We need our own six-axis arc welding robot arm, with its torch. Our dealers sell to small fabricators who weld brackets and frames in crowded fixtures, and loose hoses keep snagging on their clamps. Plan for 400 a year. It carries 6 kg and reaches 1,445 mm from the base's turning axis to the wrist's centre. The load's centre may lie 200 mm from the two wrist axes behind the last one, and 60 mm from the last. The three big axes should do half a turn a second and the wrist axes a full turn. I want 300° of swing at the base, and the torch must go right round a pipe stub in one go. Forearm and wrist have to pass between clamps 220 mm apart. It should come back to a point within ±0.1 mm and weigh no more than 170 kg, so that a small workshop crane can place it.

It bolts to our pedestal with four M16 on a 260 mm square. Our cabinet has 200 V servo drives and two cables, for heavy-duty connectors size 16 B and 10 B. The torch is gas-cooled, 350 A, for 1.2 mm wire and M6 tips, and its supply comes with a Euro central connector. Expect spatter and grinding dust. If the torch hits a clamp it must give way and stop the arm. If the control fails, the three big axes must be stopped mechanically, even at full speed. Dealers must be able to change the torch cable with hand tools without opening any gearing, and the arm mustn't forget its joint positions when it's unplugged or serviced.

We mill, turn and assemble ourselves. Around us are welding and sheet shops, moulders, forges, die casters, iron and aluminium foundries, extruders, gear cutters, heat treaters, printing bureaus and the usual drive and bearing suppliers.

---

## What the axes must hold

The shoulder sits 165 mm ahead of the swing axis. With a 550 mm lower arm, a 210 mm elbow offset and a 700 mm forearm, the reach is 165 + 550 + √(210² + 700²) = 1,446 mm.

The worst holding case is the arm stretched out level. At the wrist, 6 kg at 200 mm is 11.8 N m. With the links' own weight I estimate 395 N m at the shoulder, 142 at the elbow, 16 at roll and 13 at bend. The worst moving case is a swing runaway: about 45 kg m² at 240°/s holds ½ × 45 × 4.19² = 395 J.

## Fitting a cable and a wrist between the clamps

| Choice | Taken | Alternative | Why it loses |
|---|---|---|---|
| Torch cable | through roll axis and wrist, 45 mm bores | hose over the forearm | snags on clamps |
| Forearm | one beam beside the roll axis | fork, same beam on both sides | 2 × 117 = 234 mm wide; limit 220 |
| Bend motor | at the forearm's root, with a belt | on the bend axis, outside the beam | 105 + 110 (motor) + 65 (cable side) = 280 mm |
| Swing motor | beside the axis, on a gear pair | on the axis | blocks the tube for the cables |
| Shoulder | reducer alone | spring balancer added | 412 N m rated against an estimated 395; if the weighed links ask for more, it must be added |

The beam's cover ends 117 mm from the roll axis. On the open side the torch cable bows out 55 mm, so its outside is at 65: 182 mm in all. That bow is the slack that the wrist needs as it bends.

## Six drives

| Axis | Motor | Ratio | Rated / peak, N m | Needed to hold, N m |
|---|---|---|---|---|
| Swing | 1.5 kW | 120 | 447 / 1,225 | none |
| Shoulder | 1.5 kW | 121 | 412 / 1,029 | 395 |
| Elbow | 750 W | 126 | 240 / 612 | 142 |
| Roll | 200 W | 63 | 21 / 48 | 16 |
| Bend | 100 W | 70 | 15 / 29 | 13 |
| Twist | 100 W | 39 | 10 / 15 | 3.5 |

The three big axes use cycloidal reducers, whose own bearings carry the links. Roll and bend use flat strain wave units. At full axis speed every motor stays at or below about 5,000 rpm.

Roll needs a hollow shaft, so its reducer stands beside it and drives through a 39:49 gear pair. That mesh would add play at the torch. Its pinion is therefore split, and three springs press the halves onto opposite flanks: 3 × 352 N × 16 mm × 49/39 = 21 N m at the forearm, more than the 16 it holds. The forearm runs in one crossed roller bearing. Its tilting moment of about 70 N m makes 2 × 70 / 0.085 = 1.6 kN, against a rating of 27.7 kN.

Twist passes through the hollow bend reducer, then three spur gears and a face gear on the hollow tool flange. One shim sets the face gear's mesh and another the bearings' preload.

## Links that don't sag

The lower arm is an iron box, closed between its hubs. At its waist the shoulder's peak torque causes only 1,029,000 / 60,000 mm³ = 17 MPa, so stiffness decides. Aluminium in the same shape would bend 2.4 times as far. From the elbow outward, weight loads the shoulder, so those castings are aluminium. The forearm is a channel open to the outside for its belts. Its cover is a casting held by sixteen M4 screws, because a closed section resists roll torque far better than an open one.

## When something hits

The torch neck rests with three vees on three balls, held by a 660 N spring. It tips when the moment passes 660 × 14.25 mm = 9.4 N m, about 31 N sideways at the wire. Three switches in series then open the stop circuit. It can move 4 mm back or tip 4°.

At the swing, a dog on the turret meets a steel tongue on the base. The drive's peak puts 10.2 kN on the tongue. As it folds over 40°, the dog moves on by about 25 mm. A failed control may leave the drive pushing, which adds 10.2 kN × 25 mm = 255 J to the 395. That asks for 650 J / 25 mm = 26 kN. A tongue 6.5 mm thick would fold at about 17 kN and take only 430 J. As the 45 kg m² is an estimate, ours is 11.5 mm thick: it folds at about 17 × 11.5 / 6.5 = 30 kN and takes roughly 30 kN × 25 mm = 750 J. It is then replaced.

The dog and the tongue's seat must outlast it. At 30 kN the dog's root sees 30,000 N × 14.75 mm / 2,480 mm³ = 178 MPa, of the 250 that ductile iron bears, and above the tongue the dog widens to 48 mm to join the turret. The blow lands 53 mm ahead of two dowels that stand 52 mm apart, so each takes √(15² + 30.6²) = 34 kN. On 20 mm of depth that presses the iron with 34,000 / (10 × 20) = 170 MPa.
 Shoulder and elbow stop on hardened 16 mm pins in soft sleeves. The shoulder's takes 1,029 / 0.098 = 10.5 kN at peak torque.

## Materials and processes at 400 a year

| Pieces | Material | Process and what it asks |
|---|---|---|
| Base, turret, lower arm | ductile iron | sand cast, milled; draft, cores, 3 mm stock |
| Elbow housing, forearm, belt cover, wrist head | aluminium A356 | the same; the belt cover has 2 mm stock |
| Five caps and covers | ABS V0 | moulded; 2.5 mm walls, drafted |
| Swing and roll gears, crown pinion, tool flange | 16MnCr5 | turned, toothed, case hardened |
| Twist shaft, idler, wheel | 42CrMo4 | hobbed after tempering, so no quench distorts the teeth |
| Pulleys, collar, gear lid, adapter | 6061-T6 | turned or milled |
| Plates and pulley flanges | steel, stainless | laser cut; the connector plate is also bent |
| Swing and roll liners, conduit elbow | PA12 | powder printed |
| Crash sensor's plate, nose bush | phenolic laminate | turned |

Motors, reducers, bearings, seals, belts, connectors and the torch neck are bought.

## Cables that survive the turning

The power and signal cables make a free loop of about 0.9 m inside the base drum, then rise through a lined tube in the swing axis. At ±165° that is 183° a metre, so they must be torsion-rated. Two trunks run inside the lower arm to a junction in the elbow. The wrist leads loop there before they enter the roll bore. A rotary union at the torch end keeps roll and twist from winding the torch cable.

## Order of assembly, and what a dealer touches

Base, swing reducer and turret come first, then the shoulder drive and lower arm. The elbow is built aside with its roll drive and bolted on. Forearm, wrist head, wrist motors and belts follow, then harness and covers, and the torch last.

To change the torch cable, undo one clamp screw at the rear socket and three lock screws at the collar, then draw torch cartridge and cable out forward and part them at the rotary union with two 22 mm spanners. No gear room is opened. A backup battery keeps the encoders' turn counts, and a second socket takes the new one before the old comes off. Paired gauge holes at each joint restore its zero after a repair.

## Check against the brief

- **Reach 1,445 mm:** met, 1,446.
- **6 kg at the stated offsets:** to be tested. On estimated weights every axis holds it, but the shoulder has only 17 N m, or 4%, to spare. Each kilogram of cable guard on the forearm, 1 m out, takes 10 N m of that, so the guards and the elbow's new stop must be light.
- **Speeds, 180 and 360°/s:** met by gearing: 240, 240 and 220; 430, 430 and 650°/s. Acceleration is to be tested.
- **Swing 300°:** met, 330°. **Torch right round:** met, ±360°.
- **Width 220 mm:** 182 with the wrist bent 73°; how far the cable bows at other bends is to be tested.
- **No loose hoses to snag:** missed. The bow is exposed on the open side and could still snag, as could the cable loops behind shoulder and elbow. Guards must cover all three, the bow's within the 220 − 182 = 38 mm left, less any wider bow found in that test. Their shapes have to be worked out from how far the cables sweep as the joints turn.
- **Mass 170 kg:** met, 152.7 kg estimated with torch and harness, which leaves 17 kg for the guards and yielding stops.
- **±0.1 mm:** not shown. When twist reverses I expect about 0.17 mm of play at the wire, which leaves the other five axes 0.03 of the 0.2 mm band. Programs can avoid it by approaching from one side, but the brief doesn't promise that, so the twist train's three meshes must each be sprung, as roll's is. The whole arm is then to be tested.
- **Pedestal, torch supply, wire and tips:** met, with four 18 mm holes on a 260 mm square, a 350 A Euro central connector and an M6 tip for 1.2 mm wire. **Cabinet:** met in voltage, 200 V, and socket sizes, 16 B and 10 B; whether its cables match their 40 and 42 contacts is to be checked.
- **Torch gives way and stops the arm:** missed at full speed, else to be tested. At 4.19 × 1.446 = 6.1 m/s the arm uses up the 4 mm in under 1 ms. The switches open after 0.3 mm, which leaves 3.7 mm. Among clamps the cabinet would therefore have to cap the torch's speed at 35 mm/s: if stopping takes 0.1 s, the arm moves on by at most 35 × 0.1 = 3.5 mm. The stopping time is to be measured, and a longer one lowers the cap. Whether the buyer can work with such a cap is still to be asked; if not, the torch needs a crash mount with more travel.
- **Mechanical stops at full speed:** missed at shoulder and elbow. Swing's tongue can take 750 J where 650 J arrive, and is to be tested. The pins of shoulder and elbow suit peak drive torque, not the shoulder's estimated 300 J. After such a blow, stop and reducer need replacing. Both joints need yielding stops, sized for that energy plus the push of drive and weight: at the shoulder 1,029 + 395 = 1,424 N m, with the arm stretched out level behind.
- **Spatter and dust:** gear rooms are sealed; life is to be tested.
- **Torch cable with hand tools:** met, with four screws and two spanners. **Joint positions kept:** met with the cabinet's cables off and through a battery change; missed when an encoder's own lead is unplugged, after which the gauge must restore that joint's zero. The motors need encoders that count turns without a battery and that the cabinet's drives can read; which those are depends on the drives' make.
- **Twist belt:** the motor's peak would give 31 N m at the flange, but at 20 N m the belt would already pull 64 N, more than the 2 × 28 = 56 N that its two spans can balance. The drive therefore caps twist at 15 N m, where the belt pulls 64 × 15 / 20 = 48 N. Tooth jump is to be tested.

## Open points

The model below still lacks these changes.

- **Release waits for:** the yielding stops of shoulder and elbow, the cable guards, the encoders, the sprung twist gears, and the buyer's answer on the speed cap or a crash mount with more travel.

design.py (build123d, millimetres) builds the pieces and their assembly, and ends with product, the parts list, where each made piece names the folder of its shop programs. Its other words: bodies: what moves as one, the first standing still; joins: how the copies of a body hold; joints: a tree, each at 0 in the pose drawn; stops: copies that meet at the end of a range; couples: gears, screws, belts and cables; springs: their two ends; cables: drawn only; order: each copy with the way it comes from, and how far; show: about six seconds of the product at work; stands: false if it is held, hung or bolted down; mounted: what a wall, door or bench holds; yearly: how many are made in a year; spec: the ratings, loads, sizes and flows of such a product; drives: what moves each axis; tools: tool points with their payload. Part 1 of 6:

FILE: design.py
"""Six-axis hollow-wrist arc welding robot, 6 kg at 1,445 mm, with its torch."""

import math
from functools import cache

from build123d import *


# ---- Links and pose. Each link has its own frame: x along the link, y to the robot's left.
SHOULDER_X, SHOULDER_Z = 165, 430
ARM_LENGTH, ELBOW_OFFSET, FOREARM_LENGTH, FLANGE_X = 550, 210, 700, 115
SWING, LEAN, RISE, BEND = 110, 41, 20, 73
RANGES = {"swing": (-165, 165), "shoulder": (-90, 150), "elbow": (-175, 90), "roll": (-180, 180), "bend": (-135, 135), "twist": (-360, 360)}
POSE = {"swing": SWING, "shoulder": -LEAN, "elbow": RISE - LEAN - 90, "roll": 0, "bend": BEND, "twist": 0}
HOLLOW, LINED = 45, 40.5  # bore of the roll axis and the wrist, and of their liners

# ---- Standards: ISO metric threads, ISO 273 clearance holes, ISO 4762 heads
PITCH = {3: 0.5, 4: 0.7, 5: 0.8, 6: 1, 8: 1.25, 10: 1.5}
CORE = {3: 2.5, 4: 3.3, 5: 4.2, 6: 5, 8: 6.8, 10: 8.5}
CLEAR = {3: 3.4, 4: 4.5, 5: 5.5, 6: 6.6, 8: 9, 10: 11, 16: 18}
HEAD = {3: 5.5, 4: 7, 5: 8.5, 6: 10, 8: 13, 10: 16}
SINK = {3: 6.5, 4: 8, 5: 9.5, 6: 11, 8: 14.5, 10: 17.5}
POINT, JIG_POINT = 0.182, 0.3  # the points of a carbide drill and of a jig's twist drill, in diameters
LEAD_IN, PLAY, TIGHT, K5 = 0.5, 0.04, 0.03, 0.005
DRAFT, STOCK, SHELL = 1.5, 3, 2.5  # castings and mouldings
# What a tooth is thinned by, in modules: ahead of a reducer; in the sprung roll mesh, with room for the quench's growth;
# and in the twist train, whose spur gears are hobbed from tempered steel and never quenched, and whose hard crown pair is shimmed into mesh
BACKLASH, SPRUNG, CLOSE = 0.1, 0.04, 0.02
SNUG, SLIP = 0.002, 0.005  # on the radius: a small bearing's turning ring is pressed, and its standing ring slides in
GAUGE, GAUGE_DEPTH = 4, 5  # two reamed holes across each joint take the mastering gauge at the axis's zero
CORD, GLAND, GLAND_WIDTH = 2, 1.6, 2.7  # O-rings, squeezed by a fifth
PLUG_LENGTH, GREASE_PORT = 8, 6  # screw plugs, and the ways for grease through the reducers
TOOLING = 7.5  # holes by which a casting is screwed to its fixture

# ---- Servo motors: frame, flange, bolt circle, screw, pilot, shaft, its length, stator, brake, encoder, socket height, key
MOTORS = {
    100: (100, 10, 115, 8, 95, 19, 35, 85, 34, 26, 20, 6),
    80: (80, 8, 90, 6, 70, 16, 30, 70, 26, 20, 11, 5),
    60: (60, 6, 70, 4, 50, 11, 25, 52, 26, 20, 11, 4),
    40: (40, 5, 46, 3, 30, 8, 20, 58, 30, 22, 8, 3),
}
PULLEY_COLLAR = (10, 3)  # diameter and height of the shoulder on a wrist motor's shaft
MOTOR_PILOT, MOTOR_TORQUE = 2.5, {100: 4.77, 80: 2.39, 60: 0.64, 40: 0.32}  # height of the pilot; N m rated, and three times that at the peak

# ---- Base
DRUM_FOOT, DRUM_TOP, DRUM_HEIGHT, BASE_WALL = 158, 150, 222, 12
FOOT_PITCH, EAR, FOOT_HEIGHT = 260, 28, 13  # four M16 anchor bolts
BOX_FRONT, BOX_REAR, BOX_HALF, BOX_HEIGHT = -168, -286, 159, 168
BOX_CORNER = 1  # a cast chamfer on the upright edges of the milled rear face
NECK_REAR, NECK_HALF, NECK_HEIGHT = -192, 80, 188
WINDOW_HALF, WINDOW_LOW, WINDOW_HIGH = 132, 28, 140
SEAT_Z, SEAT_UNDER, WELL = 182, 164, 96
LEDGE_Z, LEDGE_X, LEDGE_EDGE = 165, -266, 2.2
PLATE_SHEET, PLATE_HALF, PLATE_LOW = 3.04, 150, 8
PLATE_SCREWS = [(y, z) for y in (-141, 141) for z in (40, 128)] + [(0, 18)]
LEDGE_SCREWS = [(-278, y) for y in (-115, 0, 115)]
SOCKET_Y, SOCKET_Z, SOCKET_WIDTH, SOCKET_FLANGE, SOCKET_DEPTH = 45, 84, 43, 4, 14
CONNECTORS = {"power": (113, 82, 103, 10, 4), "signal": (93, 65, 83, 7, 6)}  # heavy-duty sizes 16 B and 10 B: length, cut-out, screw pitch, contacts along and across
SOCKET_CUT, SOCKET_PITCH = 35, 32  # across
BOARD_AT, BOARD_SIZE, BOARD_PITCH, STANDOFF = (-102, 100), (44, 56), (36, 48), 12
BOARD_PLUGS = {"J1": (-10, -14), "J2": (7.5, -14), "J3": (-1, 16)}  # battery, spare battery, encoders
BATTERY_POLES, ENCODER_POLES = 2.5, 2  # the batteries plug into JST XH and the encoders into JST PH, so that neither lead fits the other's socket
BATTERY_AT, BATTERY_PITCH, BATTERY_EAR = (-102, 50), 30, 8
CLIP_POST, CLIP_BAND, CLIP_WIDTH, BASE_CLIP, TURRET_CLIP, WRIST_CLIP = 30, 1.4, 12, 25, 22, 12  # harness clips
BASE_CLIP_RADIUS, BASE_CLIP_ANGLE, TURRET_CLIP_X, EARTH_RADIUS, EARTH_ANGLE = 68, 260, -60, 70, 140
RISER_PILLAR, RISER_CLIP_Z, ELBOW_CLIP_ANGLE = (8, 14), 322, 150  # half width and depth of the pillar that clamps the bundle above the tube
DRAIN_X, DRAIN_RING, DRAIN_HOSE, DRAIN_DROP, DRAIN_PORT, DRAIN_AT = -46, 8, 8, 15, 14, (105, 112)  # the swing reducer's old grease leaves by a hose to a plugged port in the connector plate
STOP_FRONT, STOP_REAR, STOP_HALF, STOP_TOP, DOG_HALF = -160, -188, 34, 236, 14
STOP_SCREWS, STOP_DOWELS, STOP_DOWEL = [(-174, -11), (-174, 11)], [(-174, -26), (-174, 26)], 10  # the dowels take the blow
TONGUE = [(-156, 16.4, 3.5), (-123.5, 9.2, 3.3), (-121.5, 12.6, 0.8), (-117, 11.6, 2)]  # x, half width and radius at its root, its neck and its nose
STOP_PAD, STOP_PAD_FROM = (10, 6), 3.5  # a soft pad lies in each flank, behind the nose, which takes over when the pad has given a third

# ---- Cycloidal reducers, from the carrier's face: carrier, body, flange diameters; flange from, to; length;
#      carrier screws, their size and circle
CYCLOIDS = {
    50: (160, 182, 222, 42, 61, 68, 9, 10, 125, 8, 8, 202),
    42: (116, 133, 159, 16, 41, 63, 9, 10, 80, 16, 6, 146),
    25: (96, 113, 133, 24, 47, 61, 9, 8, 66, 16, 5, 123),
}
PILOT_DEPTH, CARRIER_RING, CARRIER_WAY, SHOULDER_RATIO, ELBOW_RATIO = 4, 40, 23, 121, 126

# ---- Swing drive
SWING_MODULE, SWING_PINION, SWING_WHEEL, SWING_RATIO = 1.5, 26, 96, 32.54  # the reducer's ratio counts from its case, which carries the motor
SWING_CENTRES = SWING_MODULE * (SWING_PINION + SWING_WHEEL) / 2
SWING_MOTOR_ANGLE, SWING_MOTOR_Z, SWING_GEAR_Z, SWING_FACE = 125, 298, 256, 12
INPUT_HUB, INPUT_BORE, INPUT_PCD = 72, 48, 60
TUBE, TUBE_BORE, TUBE_TOP, TUBE_FLANGE, TUBE_PCD = 45, 39, 286, 76, 62
LINER_BORE, LINER_RIM = 35.4, 4

# ---- Turret
DISC, DISC_Z, DISC_EDGE, DISC_FLAT, DISC_TOP, GEAR_ROOF = 116, 243, 262, 100, 280, 269.5
LUG_REACH, LUG_TOP, LUG_ANGLES, LUG_HALVES, DOG_REACH, DOG_LOW = 132, 260, (45, 225, -41), (13, 13, 21), 134, 224.5
RING, RING_NOSE, RING_OUT, RING_IN, RING_DEPTH = 80, 71, -127, -92, 23
# the upright: height; rear, middle and front of its outer face; the same of its inner face
UPRIGHT = [
    (268, (-8, -99), (62, -77), (98, -22), (-6, -78), (48, -55), (76, -12)),
    (325, (48, -106), (105, -90), (165, -58), (50, -82), (100, -63), (155, -35)),
    (375, (92, -111), (150, -109), (208, -100), (92, -88), (150, -85), (206, -79)),
    (420, (100, -112), (165, -112), (225, -109), (100, -94), (165, -95), (225, -93)),
]
FRONT_RIB = [(254, 95, 143, -48, -12), (310, 135, 178, -72, -40), (370, 180, 219, -108, -77), (425, 205, 245, -124, -95)]  # z, x0, x1, y0, y1
SIDE_RIB, SIDE_RIB_ANGLE = [(88, 262), (113, 262), (156, 316), (168, 342), (190, 358), (172, 372), (88, 296)], -35
STOP_PIN, BUFFER, BUFFER_RADIUS, BUFFER_ANGLE, BUFFER_HEIGHT, PIN_SEAT, STOP_LUG = 16, 20, 98, 25, 15, 25, 30  # a hardened dowel in a soft sleeve stops the shoulder
SHOULDER_SLEEVE, STOP_COLLAR = 24, (22, 6)  # a hard collar beside the sleeve takes over when that has given a quarter
CONDUIT_AT, CONDUIT_ANGLE, CONDUIT_PAD, CONDUIT_FOOT, CONDUIT_PITCH = (-27, -96, 311), -48, 296, -38, 50
SWING_PLUGS, SHOULDER_PLUGS = [(-55, -18)], [(0, 59)]  # grease goes in on the motor's side of each reducer, and out through its carrier

# ---- Lower arm. Tiers from the outer face inward: y at the shoulder, slope, shoulder radius, half waist, elbow radius, waist from
ARM_SLOPE, WAIST_END, ARM_IN, ARM_PARTING = 0.027, 420, -115, -160
ARM_TIERS = [
    (-202, ARM_SLOPE, 64, 39, 56, 160), (-199, ARM_SLOPE, 67, 42, 59, 160), (-193, ARM_SLOPE, 68, 42.4, 60, 160),
    (-188, ARM_SLOPE, 76, 42.8, 68.5, 160), (-182, ARM_SLOPE, 78.5, 43.2, 71, 160), (ARM_PARTING, 0, 79.5, 44, 72, 160),
    (ARM_IN - 4, 0, 78.3, 43, 71, 160), (ARM_IN, 0, 75, 40, 68, 160),
]
ARM_WALL, HUB_FACE, HUB_RELIEF, HUB_HORN = 10, -153, 86, 60
SHOULDER_FACE, SHOULDER_WEB, SHOULDER_CAP, SHOULDER_CAP_TOP = -168, -180, 113, -197
ELBOW_FACE, ELBOW_WEB, ELBOW_CAP, ELBOW_CAP_TOP = -135, -150, 96, -178
SHOULDER_POCKET, ELBOW_POCKET = (59, 118, 28), (51, -72, 26)  # radius, tail's place and radius
CAP_SEAT, CAP_RING, CAP_DEPTHS, ARM_DRAINS = 32, (27, 3), (4, 6), [(x, z) for x in (120, 468) for z in (-12, 12)]
BRACKETS, BRACKET_PLATE, BRACKET_PITCH = [(165, -195), (422, -188)], 18, 50
EYE_X, EYE_Y, EYE_PITCH, EYE_BOLTS_Z, EYE_Z, EYE_SHEET = 276, -186, 40, -18, -47, 7.94
HUB_SPOT = (165, -124, 6)  # angle, y and diameter of the witness spot on the elbow hub's rim
ARM_PORTS, PORT, TRUNKS, TRUNK_PITCH = (205, 425), 32, (11, 10), 12  # cable ways, and the power and signal trunks

# ---- Elbow housing
HUB, LEG_OUT, LEG_IN, TIER_Y = 75, -88, 22, -100
HOUSE_REAR, HOUSE_FRONT, HOUSE_LOW, HOUSE_TOP, HOUSE_SIDE, HOUSE_WALL = 62, 215, 116, 255, -107, 9
BARREL, BARREL_END, CROSS_X = 70, 226, 215
LEG = [(0, 0, HUB), (203, 105, 13), (203, 132, 13), (61, 132, 13), (36, 82, -12)]  # circles that its outline is laid round
LEG_ROOM = [(0, 0, 55), (196, 106, 6), (196, 134, 6), (84, 134, 6), (36, 82, -24)]
TIER = [(52, 126), (52, 94), (57, 85), (40, 57), (58, 39), (96, 48), (157, 93), (204, 101), (204, 126)]
LEDGE_RIB, LEG_CHAMFER = (66, 214, 107, 120), 14  # under the side cover; along the front of the leg
ELBOW_STOP, ELBOW_STOP_HEIGHT, ELBOW_PIN_SEAT = (72, 65), 23, 47
ELBOW_MOTOR_Y, ELBOW_FLOOR, MOTOR_ROOM, LEG_ANGLE = -62, 11.5, 116, 42
ELBOW_COVER, ELBOW_COVER_HEIGHT, ELBOW_COVER_PCD = 122, 36, 134
SIDE_WINDOW, WINDOW_CORNER = (88, 202, 126, 232), 8
ELBOW_PLUGS = [(0, 49)]
SIDE_SHEET, SIDE_COVER, SIDE_LIP = 3.04, (68, 215, 114, 256), 13
SIDE_SCREWS = [(x, z) for x in (78, 206) for z in (124, 241)]
RING_CLAMP_AT, RING_CLAMP_PLATE, RING_CLAMP_FOOT, RING_CLAMP_PITCH = (171, 181), (70, 62), 5, 52
TOP_CLAMP_AT, TOP_CLAMP_Z, TOP_CLAMP_SIZE, TOP_CLAMP_PITCH = (94, -75), 253, (40, 10, 42), 30
LEG_PORT = (50, -10, 97)
JUNCTION_AT, JUNCTION_Y, JUNCTION_PITCH = (169, 141), 14, 48
LEAD_CLIP_AT, ROOM_SIDE = (118, 134), 16
TORCH_SOCKET, TORCH_SOCKET_PITCH = 34, 52  # Euro central torch connector
TORCH_CABLE, CRIMP, POWER_PIN, PIN_LENGTH, PIN_CLAMP = 20, 22, 18, 28, 14  # the torch cable's rear end is a pin, clamped in that connector from outside
PIN_SHOULDER, PIN_TAIL, PIN_RING, PIN_WAIST, GUIDE = -4, -34, (15, 4), 16.4, (24, 27)  # from the rear face; the guide leads the pin home, and keeps the wrist leads off the cable

# ---- Roll drive
ROLL_MODULE, ROLL_PINION, ROLL_WHEEL, ROLL_RATIO, ROLL_ANGLE = 1.5, 39, 49, 50, 18
ROLL_CENTRES = ROLL_MODULE * (ROLL_PINION + ROLL_WHEEL) / 2
ROLL_Y, ROLL_Z = -ROLL_CENTRES * math.cos(math.radians(ROLL_ANGLE)), ELBOW_OFFSET - ROLL_CENTRES * math.sin(math.radians(ROLL_ANGLE))
ROLL_UNIT, ROLL_UNIT_LENGTH, ROLL_UNIT_PCD, ROLL_OUT, ROLL_OUT_PCD = 70, 30, 62, 46, 34
ADAPTER, ADAPTER_SIZE, ADAPTER_PITCH = 18, (70, 88), (52, 76)
ROLL_GEAR_X, ROLL_FACE, ROLL_JOURNAL, ROLL_SHAFT_X = 106, 18, 50, 95
ROLL_LEAD_Z, ROLL_LEAD_SLOT, ROLL_LEAD_PITCH = 235.5, (24, 12), 8  # the slot passes the motor's plugs
# The gears' grease room: its rear wall, the seal in that, its flat sides from the axis, their wall, and the dome round the pinion
BULKHEAD, ROLL_SEAL, CHAMBER, CHAMBER_WALL, DOME, DOME_END = (94, 104), (62, 7), 46, 7, 33.5, 132
ROLL_PLUGS = (116, 186)  # grease in and out
# The pinion is split. Three die springs turn its loose half against the wheel's other flanks, which holds the wrist and its load without play
LOOSE_FACE, SCISSOR_JOURNAL, SCISSOR_SPRINGS, SCISSOR_RADIUS = 8, 14, 3, 16
SCISSOR_SPRING, SCISSOR_FREE, SCISSOR_FITTED, SCISSOR_RATE = 10, 20, 16.8, 110
# A setting pin through both halves holds their teeth in line while the drive is pushed into mesh. It is then drawn through a plugged port in the dome
SETTING_PIN, SETTING_RADIUS, SETTING_ANGLE, SETTING_PORT, DOME_WALL = 4, 22, 280, 10, 6
CROSS_BORE, CROSS, CROSS_WIDTH, CROSS_INNER_PCD, CROSS_OUTER_PCD = 70, 100, 13, 60, 118
RING_GAP, RING_SEAL, RING_GLAND = 0.5, (103, 2.5), (51.2, 54.5, 2)  # the roll ring stands off the barrel and the shaft off the hub, so that they clamp the bearing; the O-ring across the ring's gap; its groove's radii and height
ROLL_HUB, NECK_X, NECK_PILOT = 80, 245, 50
GUARD_X, GUARD_RIM, HUB_SCREW_SEAT = 93, 35, 10
REAR_COVER, REAR_COVER_LENGTH = (-102, -24, 152, 246), 121
REAR_COVER_SCREWS = [(-88, 128), (-38, 128), (-16, 252)]

# ---- Forearm
BEAM_OUT, BEAM_IN, BEAM_FLOOR, BEAM_WALL = -105, -70, -78, 5
BEAM = [(284, -84, 22), (395, 194, 300), (FOREARM_LENGTH, 0, 39), (284, -37, 22)]  # circles that its outline is laid round
NECK, NECK_END, NECK_SEAT, BEND_HUB = 43, 295, 253, 44
POD, POD_IN, POD_WALL, POD_CAP_HEIGHT = (258, 394, -116, -44), -25, 5, 66
POD_SCREWS = [(250, -86), (402, -86)]
MOTOR_WINDOW, POD_PORTS, POD_PORT_Y, POD_PORT, WRIST_LEADS, LEAD_PITCH = (-22, 31.5, -21.5, 21.5), (329, 381), -38, 14, (5.5, 4), 5.6
COVER_RIM, COVER_FIELD, COVER_INSET = 6, 12, 14
COVER_WALL, COVER_GAP, COVER_BOSS, COVER_RELIEF, COVER_STOCK = 4, 0.2, 9.2, 3.2, 2  # the cover is clamped on its bosses, and sealant fills the gap at its rim
COVER_BOSS_Y, COVER_SEAT_Y = -97, -75
COVER_SCREWS = [(273, -86), (273, -64), (313, -22), (349, -17), (385, -13), (425, -7), (475, -1), (525, 6), (575, 12), (620, 18), (416, -95), (440, -92), (480, -83), (525, -72), (570, -61), (612, -50)]
MOTOR_SHEET, MOTOR_PLATE, MOTOR_SLOTS = 4.76, (-23, 23, -23, 36), [(-13, 30.5), (13, 30.5)]

# ---- Wrist belts, HTD 3M, 6 wide: teeth of motor pulley, driven pulley and belt; slope of the run; y of its middle
BELT_PITCH, BELT_WIDTH, PULLEY_FACE, GROOVE, GROOVE_DEPTH, PITCH_LINE = 3, 6, 7.5, 2, 1.25, 0.38
# Each motor stands so that its belt runs on the shaft, 16.5 from the motor's face. Tensioned to 28 N a span, the belt pulls 56 N of the 70 that the motor bears there
OVERHANG, FLANGE_SHEET, FLANGE_RISE, PULLEY_SPACER = 16.5, 0.76, 2.5, 1  # every pulley has one flange of its own and one of sheet
BELTS = {"bend": (46, 40, 276, 11.6, -92.5), "twist": (20, 60, 309, 11, -102.75)}

# ---- Bend reducer and twist train
BEND_UNIT, BEND_BODY, BEND_PCD, BEND_OUT, BEND_OUT_PCD, BEND_RATIO = 84, 64, 74, 54, 42, 80
BEND_OUT_Y, BEND_INPUT_Y, BEND_INPUT_PCD, BEND_BORE = -54, -88, 25.5, 19
HEAD_SCREWS, HEAD_DOWELS = (75, 117, 159, 201, 243, 285), (96, 264)
TWIST_MODULE, TWIST_SHAFT, TWIST_IDLER, TWIST_WHEEL, TWIST_PINION, CROWN = 1, 17, 36, 51, 14, 60
IDLER_X = TWIST_MODULE * (TWIST_SHAFT + TWIST_IDLER) / 2
PINION_X = IDLER_X + TWIST_MODULE * (TWIST_IDLER + TWIST_WHEEL) / 2
PINION_SHIFT, GEAR_FLOOR, GEAR_FACE, GEAR_SHEET = 0.25, -45, 6, 1.52
CROWN_IN, CROWN_OUT, CROWN_TOP = 32.6, 37, PINION_X + 6.6
SHIM, FLOAT = 0.5, 1  # one behind the flange's bearings sets the crown's mesh, one in front their preload; the front bearing's seat is deeper by FLOAT, so that this goes through the balls
END_FLOAT = 0.15  # the lid's seat is deeper by this, so that the lid never presses on the crown pinion's bearings

# ---- Wrist head
HEAD_FACE, HEAD_IN, HEAD_HUB = BEND_OUT_Y + GEAR_SHEET, -30, 42
LOBES, LID_HEIGHT, LID_EDGE, LID_RELIEF = [(PINION_X + 1, 2, 33), (57, -53, 34)], 11, 4, 45
SKIRT = [(57, -53, 33), (72, -66, 19), (92, -44, 10), (66, -25, 12)]
LID_SCREWS, LID_DOWELS = [(54, 25), (93, 21), (92, -28), (64, -80), (33, -66), (44, -23)], [(79, -46), (48, -44)]
LID_NOTCH, LID_NOTCHES = 6.4, (126, 41, -14, -75, 208, 152)  # each screw sits in a notch that opens that way
CASE, CASE_REAR, CASE_FRONT, CASE_PCD, FRONT_RING, FRONT_RING_END = 49, 50, 103, 89, 50, 111
REAR_BEARING_X, FRONT_BEARING_X, REAR_SEAL = 54.5, 88, (58, 4)
FRONT_SEAL, FRONT_SEAL_X = (75.5, 1.5), 101  # the O-ring on the front ring's spigot
WRIST_PLUG, CASE_LUG = (82, -18, 53), (88, -24, 8)  # the lug behind the front ring: where it begins, and its sides
WRIST_DRAIN_X, WRIST_FILL, GREASE_WAY = 74, (60, -13, -58), (72, 17)  # grease goes in at the spur gears, and by the way on to the crown
ANVIL_PORT = 10  # a plugged port on the bend axis, through which an anvil backs the twist shaft while its bearing and pulley are pressed on
TOOL_PILOT, TOOL_PCD = 60, 53

# ---- Torch
COLLAR, COLLAR_FROM, COLLAR_SEAM, SLEEVE, SLEEVE_FROM, SLEEVE_TO = 47.5, 112, 118, 43, 130, 167
BODY_END, NUT, NUT_FROM, NUT_TO, FERRULE_END = 223, 19, 227, 240, 254
CRASH = NUT_FROM - BODY_END
BODY_TUBE, COLLAR_FLOOR, LOCK_X, CIRCLIP_X, SPRING_X = 80, 119, 124, 126.5, 130.5
SENSOR_X, SENSOR_FACE, SENSOR_SEAT, SENSOR, NOSE, NOSE_BORE = 168, 178, 179, 72, 38, 33
SPRING, SPRING_WIRE, SPRING_COILS, SPRING_FREE = 71, 6, 2, 65  # 660 N as fitted, which holds the neck against 9.4 N m
SEAT_PINS, SEAT_PCD, SEAT_BALL, BALL_SUNK = 3, 57, 10, 1  # three hard balls in three hard vees touch at six points
VEE, VEE_DEPTH, VEE_HEIGHT, VEE_FLOOR = 10, 6.5, 5.8, 3
SWITCHES, SWITCH_PCD, SWITCH_LENGTH = 3, 48, 21
HOLDER, HOLDER_WAIST, HOLDER_SPIGOT, HOLDER_FLANGE, HOLDER_PCD, HOLDER_X, HOLDER_END = 28, 26, 22, 38, 31, 166, 234
SHANK, SHANK_X, KEY_X, GAS_RING, TERMINAL_FLOOR = 18, 210, 216, 10, 20
FITTING_X, UNION_X, UNION_THREAD, UNION_FLATS = 74, 110, 12, 22  # the torch cable's front end screws onto the rotary union behind the body's mouth, where two spanners reach it
SWAN, SWAN_LAYERS = 18, (15.5, 13, 6.5)  # the jacket; insulation, conductor and its bore
SWAN_X, SWAN_KNEE, SWAN_RADIUS, SWAN_ANGLE, SWAN_LEG = 237, 329, 70, 37, 108
NOZZLE, NOZZLE_FROM, NOZZLE_LENGTH, NOZZLE_THREAD, TIP_HOLDER, TIP = 20, 80, 112, 16, 60, 29
NOZZLE_SKIRT = SWAN_LEG - NOZZLE_THREAD + 3  # so far the nozzle is bored plain, to pass over the jacket; its thread begins 3 short of the end of the neck's


# ---- Places. Each gives a frame on a face of a link, with z out of that face.
def facing(z, x):
    return lambda *at: Location(Plane(at, x_dir=x, z_dir=z))


top, under = facing((0, 0, 1), (1, 0, 0)), facing((0, 0, -1), (1, 0, 0))
right, left = facing((0, -1, 0), (1, 0, 0)), facing((0, 1, 0), (1, 0, 0))
front, back = facing((1, 0, 0), (0, 1, 0)), facing((-1, 0, 0), (0, 1, 0))
FLIP = Rot(180, 0, 0)
ON_FLOOR = (Align.CENTER, Align.CENTER, Align.MIN)

BASE = Rot(0, 0, -SWING)
TURRET = Location()
ARM = Pos(SHOULDER_X, 0, SHOULDER_Z) * Rot(0, -90 - LEAN, 0)
ELBOW = ARM * Pos(ARM_LENGTH, 0, 0) * Rot(0, 90 + LEAN - RISE, 0)
FORE = ELBOW * Pos(0, 0, ELBOW_OFFSET)
WRIST = FORE * Pos(FOREARM_LENGTH, 0, 0) * Rot(0, BEND, 0)


def polar(radius, angle):
    return radius * math.cos(math.radians(angle)), radius * math.sin(math.radians(angle))


def bolt_circle(face, pcd, count, start=0):
    return [face * Pos(*polar(pcd / 2, start + 360 * k / count)) for k in range(count)]


def grid(face, across, up):
    return [face * Pos(x * across / 2, y * up / 2) for x in (-1, 1) for y in (-1, 1)]


def pair(face, pitch):
    return [face * Pos(x * pitch / 2, 0) for x in (-1, 1)]


def raised(places, by):
    return [place * Pos(0, 0, by) for place in places]


def meshed(turn, teeth, other, toward):
    """The turn of a gear that meshes with one at that turn, and lies toward that angle from it."""
    return toward + 180 + 180 / other + (toward - turn) * teeth / other


# ---- Sketches
def broken(profile):
    """A half section (r, z), with the corners that carry a third number chamfered by it."""
    points = []
    for k, (r, z, *edge) in enumerate(profile):
        for other in (profile[k - 1], profile[(k + 1) % len(profile)]) if edge else ():
            step = edge[0] / math.dist((r, z), other[:2])
            points.append((r + (other[0] - r) * step, z + (other[1] - z) * step))
        points += [] if edge else [(r, z)]
    return points


def outline(points, radius=0):
    """A polygon with rounded corners; a third number gives a corner its own radius."""
    area = sum(a[0] * b[1] - a[1] * b[0] for a, b in zip(points, points[1:] + points[:1]))
    with BuildSketch() as sketch:
        Polygon(*[p[:2] for p in points][:: 1 if area > 0 else -1], align=None)
        for x, y, *own in points:
            if own or radius:
                fillet(sketch.vertices().sort_by_distance((x, y, 0))[0], own[0] if own else radius)
    return sketch.sketch


def section(profile):
    return Plane.XZ * outline(broken(profile))


def panel(x0, x1, y0, y1, radius):
    return outline([(x0, y0), (x1, y0), (x1, y1), (x0, y1)], radius)


def disc(radius):
    with BuildSketch() as sketch:
        Circle(radius)
    return sketch.sketch


def belt_line(circles):
    """The outline of a band laid anticlockwise round circles (x, y, r); r < 0 is passed on the outside."""
    spans = []
    for (x0, y0, r0), (x1, y1, r1) in zip(circles, circles[1:] + circles[:1]):
        normal = math.atan2(y1 - y0, x1 - x0) - math.acos((r0 - r1) / math.hypot(x1 - x0, y1 - y0))
        spans.append([Vector(x + r * math.cos(normal), y + r * math.sin(normal)) for x, y, r in ((x0, y0, r0), (x1, y1, r1))])
    with BuildSketch() as sketch:
        with BuildLine():
            for (start, end), (onward, _) in zip(spans, spans[1:] + spans[:1]):
                Line(start, end)
                TangentArc(end, onward, tangent=end - start)
        make_face()
    return sketch.sketch


def shrunk(circles, by):
    return [(x, y, r - by) for x, y, r in circles]


def corners(x0, x1, y0, y1, r):
    return [(x0 + r, y0 + r, r), (x1 - r, y0 + r, r), (x1 - r, y1 - r, r), (x0 + r, y1 - r, r)]


def tapered(circles, levels):
    """A solid through the band round circles, at each (height, inset)."""
    with BuildPart() as solid:
        loft([Pos(0, 0, z) * belt_line(shrunk(circles, inset)) for z, inset in levels], ruled=True)
    return solid.part


def crowned(circles, height, edge, inset=0, low=0, draft=DRAFT):
    """A drafted block from z = low to height, with its upper edge rounded."""
    with BuildPart() as block:
        add(tapered(circles, [(low, inset + low * math.tan(math.radians(draft))), (height, inset + height * math.tan(math.radians(draft)))]))
        if edge:
            fillet(block.faces().sort_by(Axis.Z)[-1].edges(), edge)
    return block.part


def gear(module, teeth, shift, thinned):
    """Involute teeth, 20 degrees, the first on +x."""
    pitch, angle = module * teeth / 2, math.radians(20)
    base, tip, root = pitch * math.cos(angle), pitch + module * (1 + shift), pitch - module * (1.25 - shift)
    involute = lambda r: math.tan(a := math.acos(min(base / r, 1))) - a
    half = lambda r: math.degrees((module * (math.pi / 2 + 2 * shift * math.tan(angle)) - thinned * module) / (2 * pitch) + involute(pitch) - involute(r))
    low = max(base, root)
    with BuildSketch() as sketch:
        with BuildLine():
            for k in range(teeth):
                at = lambda r, side, k=k: polar(r, 360 * k / teeth + side * half(r))
                for side in (-1, 1):
                    ThreePointArc(at(root, side), at(low + 0.45 * (tip - low), side), at(tip, side))
                Line(at(tip, -1), at(tip, 1))
                Line(at(root, 1), polar(root, 360 * (k + 1) / teeth - half(root)))
        make_face()
    return sketch.sketch


# ---- Features. Each works on the part that is being built, at places whose z points out of the face.
def spun(profile):
    with BuildPart() as solid:
        revolve(section(profile), Axis.Z)
    return solid.part


def place(solid, places, mode=Mode.ADD):
    with Locations(*places):
        add(solid, mode=mode)


def cut(solid, places):
    place(solid, places, Mode.SUBTRACT)


def slab(sketch, height):
    with BuildPart() as solid:
        extrude(sketch, amount=abs(height), dir=(0, 0, math.copysign(1, height)))
    return solid.part


def boss(places, d, height, draft=DRAFT):
    place(spun([(0, 0), (d / 2, 0), (d / 2 - height * math.tan(math.radians(draft)), height), (0, height)]), places)


# Machined features also enter the tree, in order; the programs follow it.
TREE = []


def machined(kind, solid, places, **sizes):
    TREE.extend((kind, at, sizes) for at in places)
    cut(solid, places)


def milled(places, sketch, above=0, depth=0):
    """A flat or a pocket."""
    machined("milled", slab(Pos(0, 0, -depth) * sketch, depth + above), places, sketch=sketch, depth=depth)


def bore(places, d, depth, lead=0):
    """With a lead-in, it is a fit."""
    mouth = [(d / 2, -lead), (d / 2 + lead, 0)] if lead else []
    machined("bore", spun([(0, -depth), (d / 2, -depth), *mouth, (d / 2 + lead, 0.01), (0, 0.01)]), places, d=d, depth=depth, lead=lead)


def lead_in(places, d):
    """At the mouth of a fit that is bored from its other end."""
    machined("lead-in", spun([(0, -LEAD_IN), (d / 2, -LEAD_IN), (d / 2 + LEAD_IN, 0), (0, 0)]), places, d=d, lead=LEAD_IN)


def spotface(places, d, above=2 * STOCK):
    machined("spotface", spun([(0, 0), (d / 2, 0), (d / 2, above), (0, above)]), places, d=d)


def blind(d, depth, core, deep, point=POINT):
    return spun([(0, -deep - point * core), (core / 2, -deep), (core / 2, -depth), (d / 2, -depth), (d / 2, 0.01), (0, 0.01)])


def tapped(places, d, depth):
    machined("tapped", blind(d, depth, CORE[d], depth + 2 * PITCH[d]), places, d=d, depth=depth)


def tapped_through(places, d, depth, pitch=None):
    machined("tapped through", spun([(0, -depth), (d / 2, -depth), (d / 2, 0.01), (0, 0.01)]), places, d=d, depth=depth, pitch=pitch or PITCH[d])


def dowelled(places, d, depth, fit=-0.02):
    machined("dowelled", blind(d + fit, depth, d - 0.2, depth + 1), places, d=d + fit, depth=depth, core=d - 0.2)


def gauge_hole(places, d=GAUGE, depth=GAUGE_DEPTH):
    """Reamed in a jig that takes its place from the joint's seat."""
    machined("gauge", Pos(0, 0, 0.5) * blind(d + 0.01, depth + 1.4, d - 0.2, depth + 1.5, JIG_POINT), places, d=d + 0.01, depth=depth, core=d - 0.2)


def sunk(places, d, through, above):
    """A counterbored hole: the places are where the head seats."""
    hole, sink = CLEAR[d], SINK[d]
    machined("sunk", spun([(0, -through), (hole / 2, -through), (hole / 2, 0), (sink / 2, 0), (sink / 2, above), (0, above)]), places, d=hole, depth=through, sink=sink)


def countersunk(places, d, through):
    """For ISO 10642."""
    hole, sink = CLEAR[d], 2.3 * d
    machined("countersunk", spun([(0, -through), (hole / 2, -through), (hole / 2, (hole - sink) / 2), (sink / 2, 0), (0, 0)]), places, d=hole, depth=through, sink=sink)


def cone_seat(places, d, through):
    """For a set screw's point."""
    machined("countersunk", spun([(0, -through), (1, -through), (1, 1 - d / 2), (d / 2, 0), (0, 0)]), places, d=2, depth=through, sink=d)


def ring_groove(r, floor, z, width=GLAND_WIDTH):
    """The corners of an O-ring's groove in a round face, in rising z."""
    return [(r, z - width / 2), (floor, z - width / 2), (floor, z + width / 2), (r, z + width / 2)]


def toothed(module, teeth, low, high, shift=0, thinned=CLOSE):
    """Cuts the gaps of a gear into its blank."""
    with BuildSketch() as gaps:
        Circle(module * (teeth / 2 + 2 + shift))
        add(gear(module, teeth, shift, thinned), mode=Mode.SUBTRACT)
    cut(slab(gaps.sketch, high - low), [Pos(0, 0, low)])


def keyway(bore_d, width, low, high):
    """DIN 6885 keyway on +x."""
    cut(slab(panel(0, keyway_top(bore_d, width), -width / 2, width / 2, 0), high - low), [Pos(0, 0, low)])


def keyway_top(bore_d, width):
    return bore_d / 2 + {2: 1, 3: 1.4, 4: 1.8, 5: 2.3, 6: 2.8}[width]


def key_outline(length, width):
    return belt_line([(width / 2 - length / 2, 0, width / 2), (length / 2 - width / 2, 0, width / 2)])


def tip_radius(module, teeth, shift=0):
    return module * (teeth / 2 + 1 + shift)


# ---- Bought units
def make_screw(d, length):
    """ISO 4762."""
    with BuildPart() as screw:
        revolve(section([(0, -length), (d / 2, -length, min(0.12 * d, 0.6)), (d / 2, 0), (HEAD[d] / 2, 0), (HEAD[d] / 2, d, d / 20), (0, d)]), Axis.Z)
        with BuildSketch(Plane.XY.offset(d)):
            RegularPolygon({3: 2.5, 4: 3, 5: 4, 6: 5, 8: 6, 10: 8}[d] / 2, 6, major_radius=False)
        extrude(amount=-0.55 * d, mode=Mode.SUBTRACT)
    return screw.part


def make_button_screw(d, length):
    """ISO 7380."""
    with BuildPart() as screw:
        revolve(section([(0, -length), (d / 2, -length, 0.12 * d), (d / 2, 0), (0.95 * d, 0), (0.95 * d, 0.08 * d), (0.86 * d, 0.22 * d), (0.66 * d, 0.42 * d), (0.39 * d, 0.55 * d), (0, 0.55 * d)]), Axis.Z)
        with BuildSketch(Plane.XY.offset(0.55 * d)):
            RegularPolygon(0.31 * d, 6, major_radius=False)
        extrude(amount=-0.33 * d, mode=Mode.SUBTRACT)
    return screw.part


def make_countersunk_screw(d, length):
    """ISO 10642."""
    with BuildPart() as screw:
        revolve(section([(0, -length), (d / 2, -length, 0.1 * d), (d / 2, -0.62 * d), (1.12 * d, 0), (0, 0)]), Axis.Z)
        with BuildSketch():
            RegularPolygon(d / 3, 6, major_radius=False)
        extrude(amount=-0.4 * d, mode=Mode.SUBTRACT)
    return screw.part


def make_thin_nut(d, _pitch):
    """ISO 4035."""
    with BuildPart() as nut:
        with BuildSketch():
            RegularPolygon(0.8 * d, 6, major_radius=False)
            Circle(d / 2, mode=Mode.SUBTRACT)
        extrude(amount=d / 2)
    return nut.part


def make_o_ring(bore_d, cord):
    with BuildPart() as ring:
        Torus((bore_d + cord) / 2, cord / 2)
    return ring.part


def make_set_screw(d, length, point=0.12):
    """ISO 4026."""
    with BuildPart() as screw:
        revolve(section([(0, -length), (d / 2, -length, point * d), (d / 2, 0), (0, 0)]), Axis.Z)
        with BuildSketch():
            RegularPolygon(d / 4, 6, major_radius=False)
        extrude(amount=-0.48 * d, mode=Mode.SUBTRACT)
    return screw.part


def make_cone_screw(d, length):
    """ISO 4027."""
    return make_set_screw(d, length, 0.375)


def make_grease_plug(d, _pitch):
    """DIN 906 taper plug."""
    return make_set_screw(d, PLUG_LENGTH)


def make_tube(bore_d, outside, length):
    """Washers, dowels and sleeves."""
    with BuildPart() as tube:
        revolve(section([(bore_d / 2, 0), (outside / 2, 0, min(0.3, length / 8)), (outside / 2, length, min(0.3, length / 8)), (bore_d / 2, length)]), Axis.Z)
    return tube.part


def make_pin(d, length):
    return make_tube(0, d, length)


def make_standoff():
    with BuildPart() as standoff:
        with BuildSketch():
            RegularPolygon(2.75, 6, major_radius=False)
            Circle(1.5, mode=Mode.SUBTRACT)
        extrude(amount=STANDOFF)
    return standoff.part


def make_clip_post():
    with BuildPart() as post:
        with BuildSketch():
            RegularPolygon(4, 6, major_radius=False)
        extrude(amount=CLIP_POST)
        revolve(section([(0, -8), (2.5, -8, 0.5), (2.5, 0), (0, 0)]), Axis.Z)
        bore([Pos(0, 0, CLIP_POST)], 5, 10)
    return post.part


def clip_eye(d):
    """Where a P-clip holds its bundle, from its screw; the bundle runs along y."""
    return Pos(-d / 2 - 8, 0, d / 2 + CLIP_BAND)


def make_p_clip(d):
    x, _, z = clip_eye(d).position
    with BuildPart() as clip:
        with BuildSketch(Plane.XZ):
            add(panel(x, 6, 0, 2 * CLIP_BAND, 0))
            with Locations((x, z)):
                Circle(d / 2 + CLIP_BAND)
                Circle(d / 2, mode=Mode.SUBTRACT)
        extrude(amount=CLIP_WIDTH / 2, both=True)
        bore([Pos(0, 0, 2 * CLIP_BAND)], 5.3, 2 * CLIP_BAND)
    return clip.part


def make_ring_terminal():
    """The wire leaves along x."""
    with BuildPart() as terminal:
        extrude(belt_line([(0, 0, 4.75), (8, 0, 2)]), amount=0.8, dir=(0, 0, 1))
        place(spun([(0, 0), (2.45, 0), (2.45, 10.5), (0, 10.5)]), [front(7.3, 0, 2.6)])
        bore([Pos(0, 0, 0.8)], 5.3, 0.8)
    return terminal.part


def make_key(width):
    """DIN 6885 A."""
    with BuildPart() as key:
        extrude(key_outline(KEY_LENGTH[width], width), amount=width)
    return key.part


def raceway(shoulder, width):
    """The corners of the groove in which a bearing's balls run, in rising z"""
    return [(shoulder, 0.25 * width), (shoulder - 0.08 * width, 0.4 * width), (shoulder - 0.08 * width, 0.6 * width), (shoulder, 0.75 * width)]


def make_inner_ring(bore_d, outside, width):
    shoulder = bore_d / 2 + 0.16 * (outside - bore_d)
    with BuildPart() as ring:
        revolve(section([(bore_d / 2, 0, 0.25), (shoulder, 0), *raceway(shoulder, width), (shoulder, width), (bore_d / 2, width, 0.25)]), Axis.Z)
    return ring.part


def make_outer_ring(bore_d, outside, width):
    """With its balls and shields."""
    shoulder, land = bore_d / 2 + 0.16 * (outside - bore_d) + 0.05, outside / 2 - 0.16 * (outside - bore_d)
    with BuildPart() as ring:
        revolve(section([(land, 0), (outside / 2, 0, 0.25), (outside / 2, width, 0.25), (land, width), (land, width - 0.3), (shoulder, width - 0.3), *raceway(shoulder, width)[::-1], (shoulder, 0.3), (land, 0.3)]), Axis.Z)
    return ring.part


def make_seal(shaft, outside, width):
    r, R = shaft / 2, outside / 2
    with BuildPart() as seal:
        revolve(section([(R, 0, 0.4), (R, width), (r + 0.8, width), (r + 0.8, 0.6 * width), (r, 0.3 * width), (r + 0.8, 0.15 * width), (r + 2.2, 0.15 * width),
                         (r + 2.2, width - 1.5), (R - 1.5, width - 1.5), (R - 1.5, 0)]), Axis.Z)
    return seal.part


def make_grommet(hole, length, cables, pitch):
    """Slit to go round two cables, which it grips once its barbs are pushed into the hole."""
    r = hole / 2
    barbs = [corner for k in (2, 1) for corner in ((r - 0.3, -k * length / 2), (r + 0.4, (0.7 - k) * length / 2), (r, (0.7 - k) * length / 2))]
    with BuildPart() as grommet:
        revolve(section([(0, -length), *barbs, (r, 0), (1.2 * r, 0), (1.2 * r, 3, 1), (0, 3)]), Axis.Z)
        for side, d in zip((1, -1), cables):
            bore([Pos(side * pitch / 2, 0, 3)], d + 0.1, length + 3)
    return grommet.part


def make_slot_grommet():
    """Split, for the roll motor's two leads."""
    length, width = ROLL_LEAD_SLOT
    with BuildPart() as grommet:
        extrude(key_outline(length + 0.4, width + 0.4), amount=8, dir=(0, 0, -1))
        extrude(key_outline(length + 3, width + 3), amount=2, dir=(0, 0, 1))
        for side, d in zip((-1, 1), WRIST_LEADS):
            bore([Pos(side * ROLL_LEAD_PITCH / 2, 0, 2)], d + 0.1, 10)
    return grommet.part


def motor_body(size):
    """The frame's section, with its corners relieved for the screws."""
    frame, _, pcd, screw = MOTORS[size][:4]
    notch = pcd / 2 / math.sqrt(2) - HEAD[screw] / 2 - 0.04 * frame
    with BuildSketch() as sketch:
        Rectangle(frame, 2 * notch)
        Rectangle(2 * notch, frame)
        add(RegularPolygon(pcd / 2 - HEAD[screw] / 2 - 1.5, 4, major_radius=False, mode=Mode.PRIVATE) & Rectangle(frame, frame, mode=Mode.PRIVATE))
    return sketch.sketch


def motor_sockets(size):
    """Middles of the power and the encoder socket."""
    frame, stator, brake, encoder, high = (MOTORS[size][k] for k in (0, 7, 8, 9, 10))
    return (0, frame / 2 + high / 2, -0.68 * stator), (0, frame / 2 + high / 2, -stator - 0.45 * brake)


def make_motor_stator(size):
    frame, flange, pcd, screw, pilot, shaft, _, stator, _, _, high, _ = MOTORS[size]
    with BuildPart() as case:
        extrude(outline([(x * frame / 2, y * frame / 2) for x, y in ((-1, -1), (1, -1), (1, 1), (-1, 1))], 0.05 * frame), amount=-flange)
        extrude(motor_body(size), amount=-stator)
        place(spun([(0, 0), (pilot / 2, 0), (pilot / 2, MOTOR_PILOT, 0.3), (0, MOTOR_PILOT)]), [Location()])
        bore(bolt_circle(Location(), pcd, 4, 45), CLEAR[screw], flange)
        bore([Pos(0, 0, 3)], (PULLEY_COLLAR[0] if size == 40 else shaft) + 0.1, stator + 3)
        bore([Pos(0, 0, -flange - 4)], frame / 2 + 1, stator)  # air gap
        with Locations(motor_sockets(size)[0]):  # keyed socket for the phases and the brake
            Box(0.3 * frame, high, 0.24 * frame)
    return case.part


def make_motor_rotor(size):
    frame, flange, _, _, _, shaft, length, stator, brake, encoder, _, key = MOTORS[size]
    end = -stator - brake - encoder / 2
    with BuildPart() as rotor:
        revolve(section([(0, end), (shaft / 2, end), (shaft / 2, 2 - stator), (frame / 4, 2 - stator), (frame / 4, -flange - 6), (shaft / 2, -flange - 6), (shaft / 2, length, LEAD_IN), (0, length)]), Axis.Z)
        # A parallel key, DIN 6885 h9, for a JS9 keyway: its flanks are meant to bear
        place(slab(key_outline(0.6 * length, key - PLAY), key), [front(keyway_top(shaft, key) - 0.2 - key, 0, 0.65 * length) * Rot(0, 0, 90)])
        bore([Pos(0, 0, length)], draw_screw(size), draw_depth(size))
        if size == 40:
            boss([Pos(0, 0, -flange - 6)], PULLEY_COLLAR[0], flange + 6 + PULLEY_COLLAR[1], 0)
    return rotor.part


def draw_screw(size):
    return {100: 6, 80: 5, 60: 4, 40: 3}[size]


def draw_depth(size):
    return 9 if size == 40 else 14


def make_motor_brake(size):
    frame, shaft, stator, brake, high = (MOTORS[size][k] for k in (0, 5, 7, 8, 10))
    with BuildPart() as case:
        extrude(Pos(0, 0, -stator) * motor_body(size), amount=-brake)
        bore([Pos(0, 0, -stator)], shaft + 0.1, brake)
        cut(spun([(0.2 * frame, 0), (0.34 * frame, 0), (0.34 * frame, 1), (0.2 * frame, 1)]), [Pos(0, 0, -stator - 0.3 * brake)])  # armature gap
        x, y, z = motor_sockets(size)[1]
        with Locations((x, y, z)):  # keyed socket of the encoder
            Box(0.2 * frame, high, 0.4 * brake if size == 100 else 0.6 * brake)
        if size == 100:
            place(spun([(0, 0), (7, 0), (7, 34, 1), (4.5, 34), (4.5, 40, 1), (0, 40)]), [under(x, y + 6, z)])
    return case.part


def make_motor_encoder(size):
    frame, shaft, stator, brake, encoder = (MOTORS[size][k] for k in (0, 5, 7, 8, 9))
    with BuildPart() as cap:
        revolve(section([(shaft / 2 + 0.05, 0), (0.4 * frame, 0), (0.4 * frame, -encoder, 0.03 * frame), (0, -encoder), (0, -encoder / 2 - 2), (shaft / 2 + 0.05, -encoder / 2 - 2)]).moved(Pos(0, 0, -stator - brake)), Axis.Z)
    return cap.part


def carrier_screws(size, face):
    return bolt_circle(face, CYCLOIDS[size][8], CYCLOIDS[size][6])


def case_screws(size, face):
    return bolt_circle(face, CYCLOIDS[size][11], CYCLOIDS[size][9], 180 / CYCLOIDS[size][9])


def case_ring(size):
    """Bore and height of the O-ring on the case's spigot."""
    return CYCLOIDS[size][1] - 3, CYCLOIDS[size][4] + 3.2


def make_cycloid_case(size):
    carrier, body, flange, low, high, length, _, _, _, _, screw, _ = CYCLOIDS[size]
    inside, (ring, ring_z) = carrier / 2 + 0.05, case_ring(size)
    with BuildPart() as case:
        revolve(section([(inside, 5), (body / 2, 5, 1), (body / 2, low), (flange / 2, low, 0.4), (flange / 2, high, 0.4), (body / 2, high), *ring_groove(body / 2, ring / 2, ring_z),
                         (body / 2, length, 1), (inside, length), (inside, length - 14), (inside + 4, length - 14), (inside + 4, 18), (inside, 18)]), Axis.Z)
        seats = case_screws(size, under(0, 0, low + screw + 1))
        bore(seats, CLEAR[screw], high - low)
        spotface(seats, HEAD[screw] + 0.4, screw + 1)
    return case.part

def make_cycloid_carrier(size):
    carrier, _, _, _, _, length, _, screw = CYCLOIDS[size][:8]
    rim = [(carrier / 2, 0, LEAD_IN), (carrier / 2, 18.1), (carrier / 2 + 3.9, 18.1), (carrier / 2 + 3.9, length - 14.1), (carrier / 2, length - 14.1), (carrier / 2, length - 2)]
    hub, tube, groove = INPUT_HUB / 2 + 0.05, TUBE / 2, (CARRIER_RING + CORD - GLAND_WIDTH) / 2
    hollow = [(hub, length - 2), (hub, 52.1), (hub + 4, 52.1), (hub + 4, 39.9), (tube + 0.25, 39.9), (tube + 0.25, GLAND_WIDTH), (tube + GLAND, GLAND_WIDTH), (tube + GLAND, 0)]
    closed = [(16.05, length - 2), (16.05, 19.9), (9, 19.9), (9, 14), (CARRIER_WAY + GREASE_PORT / 2 + 0.5, 14), (CARRIER_WAY + GREASE_PORT / 2 + 0.5, 8), (9, 8), (9, 0), (groove, 0), (groove, GLAND), (groove + GLAND_WIDTH, GLAND), (groove + GLAND_WIDTH, 0)]
    with BuildPart() as part:
        revolve(section(rim + (hollow if size == 50 else closed)), Axis.Z)
        bore(carrier_screws(size, under(0, 0, 0)), screw, 2 * screw)
        if size == 50:  # the gaps between cranks and discs, through which the grease leaves
            bore([top(DRAIN_X, 0, length - 2)], GREASE_PORT, length)
        else:
            bore(bolt_circle(top(0, 0, length - 2), 2 * CARRIER_WAY, 3, 20), GREASE_PORT, length - 12)
    return part.part


def make_swing_input():
    height = SWING_GEAR_Z - SEAT_Z
    with BuildPart() as hub:
        revolve(section([(INPUT_BORE / 2, 40), (INPUT_HUB / 2 + 4, 40), (INPUT_HUB / 2 + 4, 52), (INPUT_HUB / 2, 52), (INPUT_HUB / 2, height, LEAD_IN), (INPUT_BORE / 2, height)]), Axis.Z)
        bore(bolt_circle(Pos(0, 0, height), INPUT_PCD, 6), 5, 12)
    return hub.part


def make_input_gear(size, motor):
    """Its socket takes the motor's keyed shaft; a screw from the output side draws it home."""
    shaft, key, end = MOTORS[motor][5], MOTORS[motor][11], CYCLOIDS[size][5] + 5
    with BuildPart() as pinion:
        revolve(section([(CLEAR[draw_screw(motor)] / 2, 20), (16, 20), (16, end, 1), (shaft / 2, end, LEAD_IN), (shaft / 2, shaft_end(size)), (CLEAR[draw_screw(motor)] / 2, shaft_end(size))]), Axis.Z)
        keyway(shaft, key, shaft_end(size), end)
    return pinion.part


def shaft_end(size):
    return RING_IN - MOTORS[100][6] - SHOULDER_FACE if size == 42 else ELBOW_MOTOR_Y - MOTORS[80][6] - ELBOW_FACE


def make_roll_unit_housing():
    with BuildPart() as case:
        revolve(section([(21.05, 0), (ROLL_UNIT / 2, 0, LEAD_IN), *ring_groove(ROLL_UNIT / 2, ROLL_UNIT / 2 - 1.5, 6), (ROLL_UNIT / 2, ROLL_UNIT_LENGTH - 4, LEAD_IN), (ROLL_OUT / 2 + 0.05, ROLL_UNIT_LENGTH - 4), (ROLL_OUT / 2 + 0.05, 13.9), (21.05, 13.9)]), Axis.Z)
        sunk(bolt_circle(Pos(0, 0, 18), ROLL_UNIT_PCD, 6), 3, 18, 10)
    return case.part


def make_roll_unit_output():
    with BuildPart() as output:
        revolve(section([(7, 14), (ROLL_OUT / 2, 14), (ROLL_OUT / 2, ROLL_UNIT_LENGTH, LEAD_IN), (7, ROLL_UNIT_LENGTH)]), Axis.Z)
        bore(bolt_circle(Pos(0, 0, ROLL_UNIT_LENGTH), ROLL_OUT_PCD, 6), 4, 10)
    return output.part


def make_roll_wave_generator():
    shaft, end = MOTORS[60][5], MOTORS[60][6] - ADAPTER
    with BuildPart() as hub:
        revolve(section([(shaft / 2, -10), (11, -10), (11, 2), (21, 2), (21, 13.8), (6, 13.8), (6, 13), (2.25, 13), (2.25, end), (shaft / 2, end)]), Axis.Z)
        keyway(shaft, MOTORS[60][11], -10, end)
    return hub.part


def make_cross_roller_outer():
    with BuildPart() as ring:
        revolve(section([(42.05, 0), (CROSS / 2, 0, LEAD_IN), (CROSS / 2, CROSS_WIDTH, LEAD_IN), (42.05, CROSS_WIDTH), (42.05, 10.6), (46.1, 6.5), (42.05, 2.4)]), Axis.Z)
    return ring.part


def make_cross_roller_inner():
    with BuildPart() as ring:
        revolve(section([(CROSS_BORE / 2, 0, LEAD_IN), (42, 0), (42, 2.5), (46, 6.5), (42, 10.5), (42, CROSS_WIDTH), (CROSS_BORE / 2, CROSS_WIDTH, LEAD_IN)]), Axis.Z)
    return ring.part


def make_bend_unit_housing():
    """The flange seats on z = 0; the output looks up. A flat unit: the beam has no room for one of the usual length."""
    with BuildPart() as case:
        revolve(section([(12.05, -8.9), (16.05, -8.9), (16.05, -15), (BEND_BODY / 2, -15, 0.8), (BEND_BODY / 2, 0), (BEND_UNIT / 2, 0, 0.5), (BEND_UNIT / 2, 14.5, 1), (BEND_OUT / 2 + 0.05, 14.5), (BEND_OUT / 2 + 0.05, 1.9), (12.05, 1.9)]), Axis.Z)
        sunk(bolt_circle(Pos(0, 0, 10), BEND_PCD, 12, 15), 3, 10, 5)
    return case.part


def head_holes(face, angles):
    return [face * Pos(*polar(BEND_OUT_PCD / 2, angle)) for angle in angles]


def make_bend_unit_output():
    face = Pos(0, 0, BEND_OUT_Y - BEAM_IN)
    with BuildPart() as output:
        revolve(section([(12.05, 2), (BEND_OUT / 2, 2), (BEND_OUT / 2, BEND_OUT_Y - BEAM_IN, LEAD_IN), (12.05, BEND_OUT_Y - BEAM_IN)]), Axis.Z)
        bore(head_holes(face, HEAD_SCREWS), 4, 9)
        bore(head_holes(face, HEAD_DOWELS), 3, 5)
    return output.part


def make_bend_unit_input():
    end = BEND_INPUT_Y - BEAM_IN
    with BuildPart() as shaft:
        revolve(section([(BEND_BORE / 2, end), (16, end), (16, -9), (12, -9), (12, 14), (BEND_BORE / 2, 14)]), Axis.Z)
        bore(bolt_circle(under(0, 0, end), BEND_INPUT_PCD, 6), 3, 7)
    return shaft.part


@cache
def belt_run(axis):
    """Pitch radii, the distance between the pulleys that the belt's length gives, and the spans' angle."""
    small, large, teeth = BELTS[axis][:3]
    r1, r2, centres = small * BELT_PITCH / math.tau, large * BELT_PITCH / math.tau, teeth
    for _ in range(20):
        lean = math.asin((r1 - r2) / centres)
        centres = (teeth * BELT_PITCH - r1 * (math.pi + 2 * lean) - r2 * (math.pi - 2 * lean)) / (2 * math.cos(lean))
    return r1, r2, centres, lean


def wrist_motor_at(axis):
    x, z = polar(belt_run(axis)[2], BELTS[axis][3])
    return FOREARM_LENGTH - x, -z


def belt_phase(axis):
    """How far along the belt its first tooth lies, so that it meets the driven pulley's grooves."""
    _, r2, centres, lean = belt_run(axis)
    turn = (SHAFT_TURN - BEND if axis == "twist" else 0) - BELTS[axis][3]
    return (centres * math.cos(lean) + r2 * (math.pi / 2 - lean - math.radians(turn))) % BELT_PITCH


def motor_pulley_turn(axis):
    r1, _, _, lean = belt_run(axis)
    return BELTS[axis][3] + math.degrees(math.pi / 2 - lean - belt_phase(axis) / r1)


def make_belt(axis):
    r1, r2, centres, lean = belt_run(axis)
    span, teeth = centres * math.cos(lean), BELTS[axis][2]

    def at(s, height):
        s %= teeth * BELT_PITCH
        for x, r, start in ((0, r1, math.pi / 2 - lean), (centres, r2, lean - math.pi / 2)):
            other_x, other_r = (centres, r2) if x == 0 else (0, r1)
            if s < span:
                return x + (r + height) * math.cos(start) + s * math.sin(start), (r + height) * math.sin(start) - s * math.cos(start)
            wrap = other_r * (math.pi - 2 * lean if x == 0 else math.pi + 2 * lean)
            if s - span <= wrap + 1e-9:
                turn = start - (s - span) / other_r
                return other_x + (other_r + height) * math.cos(turn), (other_r + height) * math.sin(turn)
            s -= span + wrap

    tooth = [(-0.95, 0), (-0.45, 1.1), (0.45, 1.1), (0.95, 0)]
    with BuildPart() as belt:
        with BuildSketch(Plane.XY.offset(-BELT_WIDTH / 2)):
            add(belt_line([(0, 0, r1 + 0.8), (centres, 0, r2 + 0.8)]))
            Polygon(*[at(belt_phase(axis) + k * BELT_PITCH + along, 0.02 - PITCH_LINE - depth) for k in range(teeth) for along, depth in tooth][::-1], align=None, mode=Mode.SUBTRACT)
        extrude(amount=BELT_WIDTH)
    return belt.part


def make_socket(kind):
    """Bulkhead housing with its insert and locking pegs; the two sizes don't take each other's plugs."""
    length, cut_out, pitch, along, across = CONNECTORS[kind]
    with BuildPart() as socket:
        extrude(panel(-SOCKET_WIDTH / 2, SOCKET_WIDTH / 2, -length / 2, length / 2, 4), amount=SOCKET_FLANGE)
        extrude(panel(-SOCKET_WIDTH / 2, SOCKET_WIDTH / 2, -length / 2 + 10, length / 2 - 10, 5), amount=27)
        extrude(panel(0.5 - SOCKET_CUT / 2, SOCKET_CUT / 2 - 0.5, 0.5 - cut_out / 2, cut_out / 2 - 0.5, 3), amount=SOCKET_DEPTH, dir=(0, 0, -1))
        milled([top(0, 0, 27)], panel(-SOCKET_CUT / 2, SOCKET_CUT / 2, -cut_out / 2, cut_out / 2, 3), 0, 17)
        boss([Pos(5 * (i - across / 2 + 0.5), 7 * (j - along / 2 + 0.5), 10) for i in range(across) for j in range(along)], 2.5, 9, 0)
        boss([side(x * SOCKET_WIDTH / 2, y * (length / 2 - 24), 14) for side, x in ((front, 1), (back, -1)) for y in (-1, 1)], 6, 5, 0)
        bore(grid(Pos(0, 0, SOCKET_FLANGE), SOCKET_PITCH, pitch), CLEAR[4], SOCKET_FLANGE)
    return socket.part


def make_drain_elbow():
    """Its swivelling socket takes the hose along -x."""
    with BuildPart() as elbow:
        with BuildSketch():
            RegularPolygon(6, 6, major_radius=False, rotation=30)
        extrude(amount=5)
        revolve(section([(0, -8), (4, -8, 0.5), (4, 5), (5.5, 5), (5.5, DRAIN_DROP + 7, 1), (0, DRAIN_DROP + 7)]), Axis.Z)
        boss([back(0, 0, DRAIN_DROP)], DRAIN_HOSE + 4.5, 18, 0)
        bore([under(0, 0, -8)], GREASE_PORT - 1, DRAIN_DROP + 10)
        bore([back(-18, 0, DRAIN_DROP)], GREASE_PORT, 18)
    return elbow.part


def make_drain_port():
    """A bulkhead union: a socket for the hose inside, and a thread for a plug outside."""
    with BuildPart() as port:
        with BuildSketch():
            RegularPolygon(8.5, 6, major_radius=False)
        extrude(amount=6)
        revolve(section([(0, -20), (DRAIN_PORT / 2, -20, 0.5), (DRAIN_PORT / 2, 0), (0, 0)]), Axis.Z)
        bore([Pos(0, 0, 6)], 8, PLUG_LENGTH + 2)
        bore([Pos(0, 0, 6)], GREASE_PORT, 26)
    return port.part


def make_port_nut():
    with BuildPart() as nut:
        with BuildSketch():
            RegularPolygon(8.5, 6, major_radius=False)
            Circle(DRAIN_PORT / 2, mode=Mode.SUBTRACT)
        extrude(amount=4)
    return nut.part
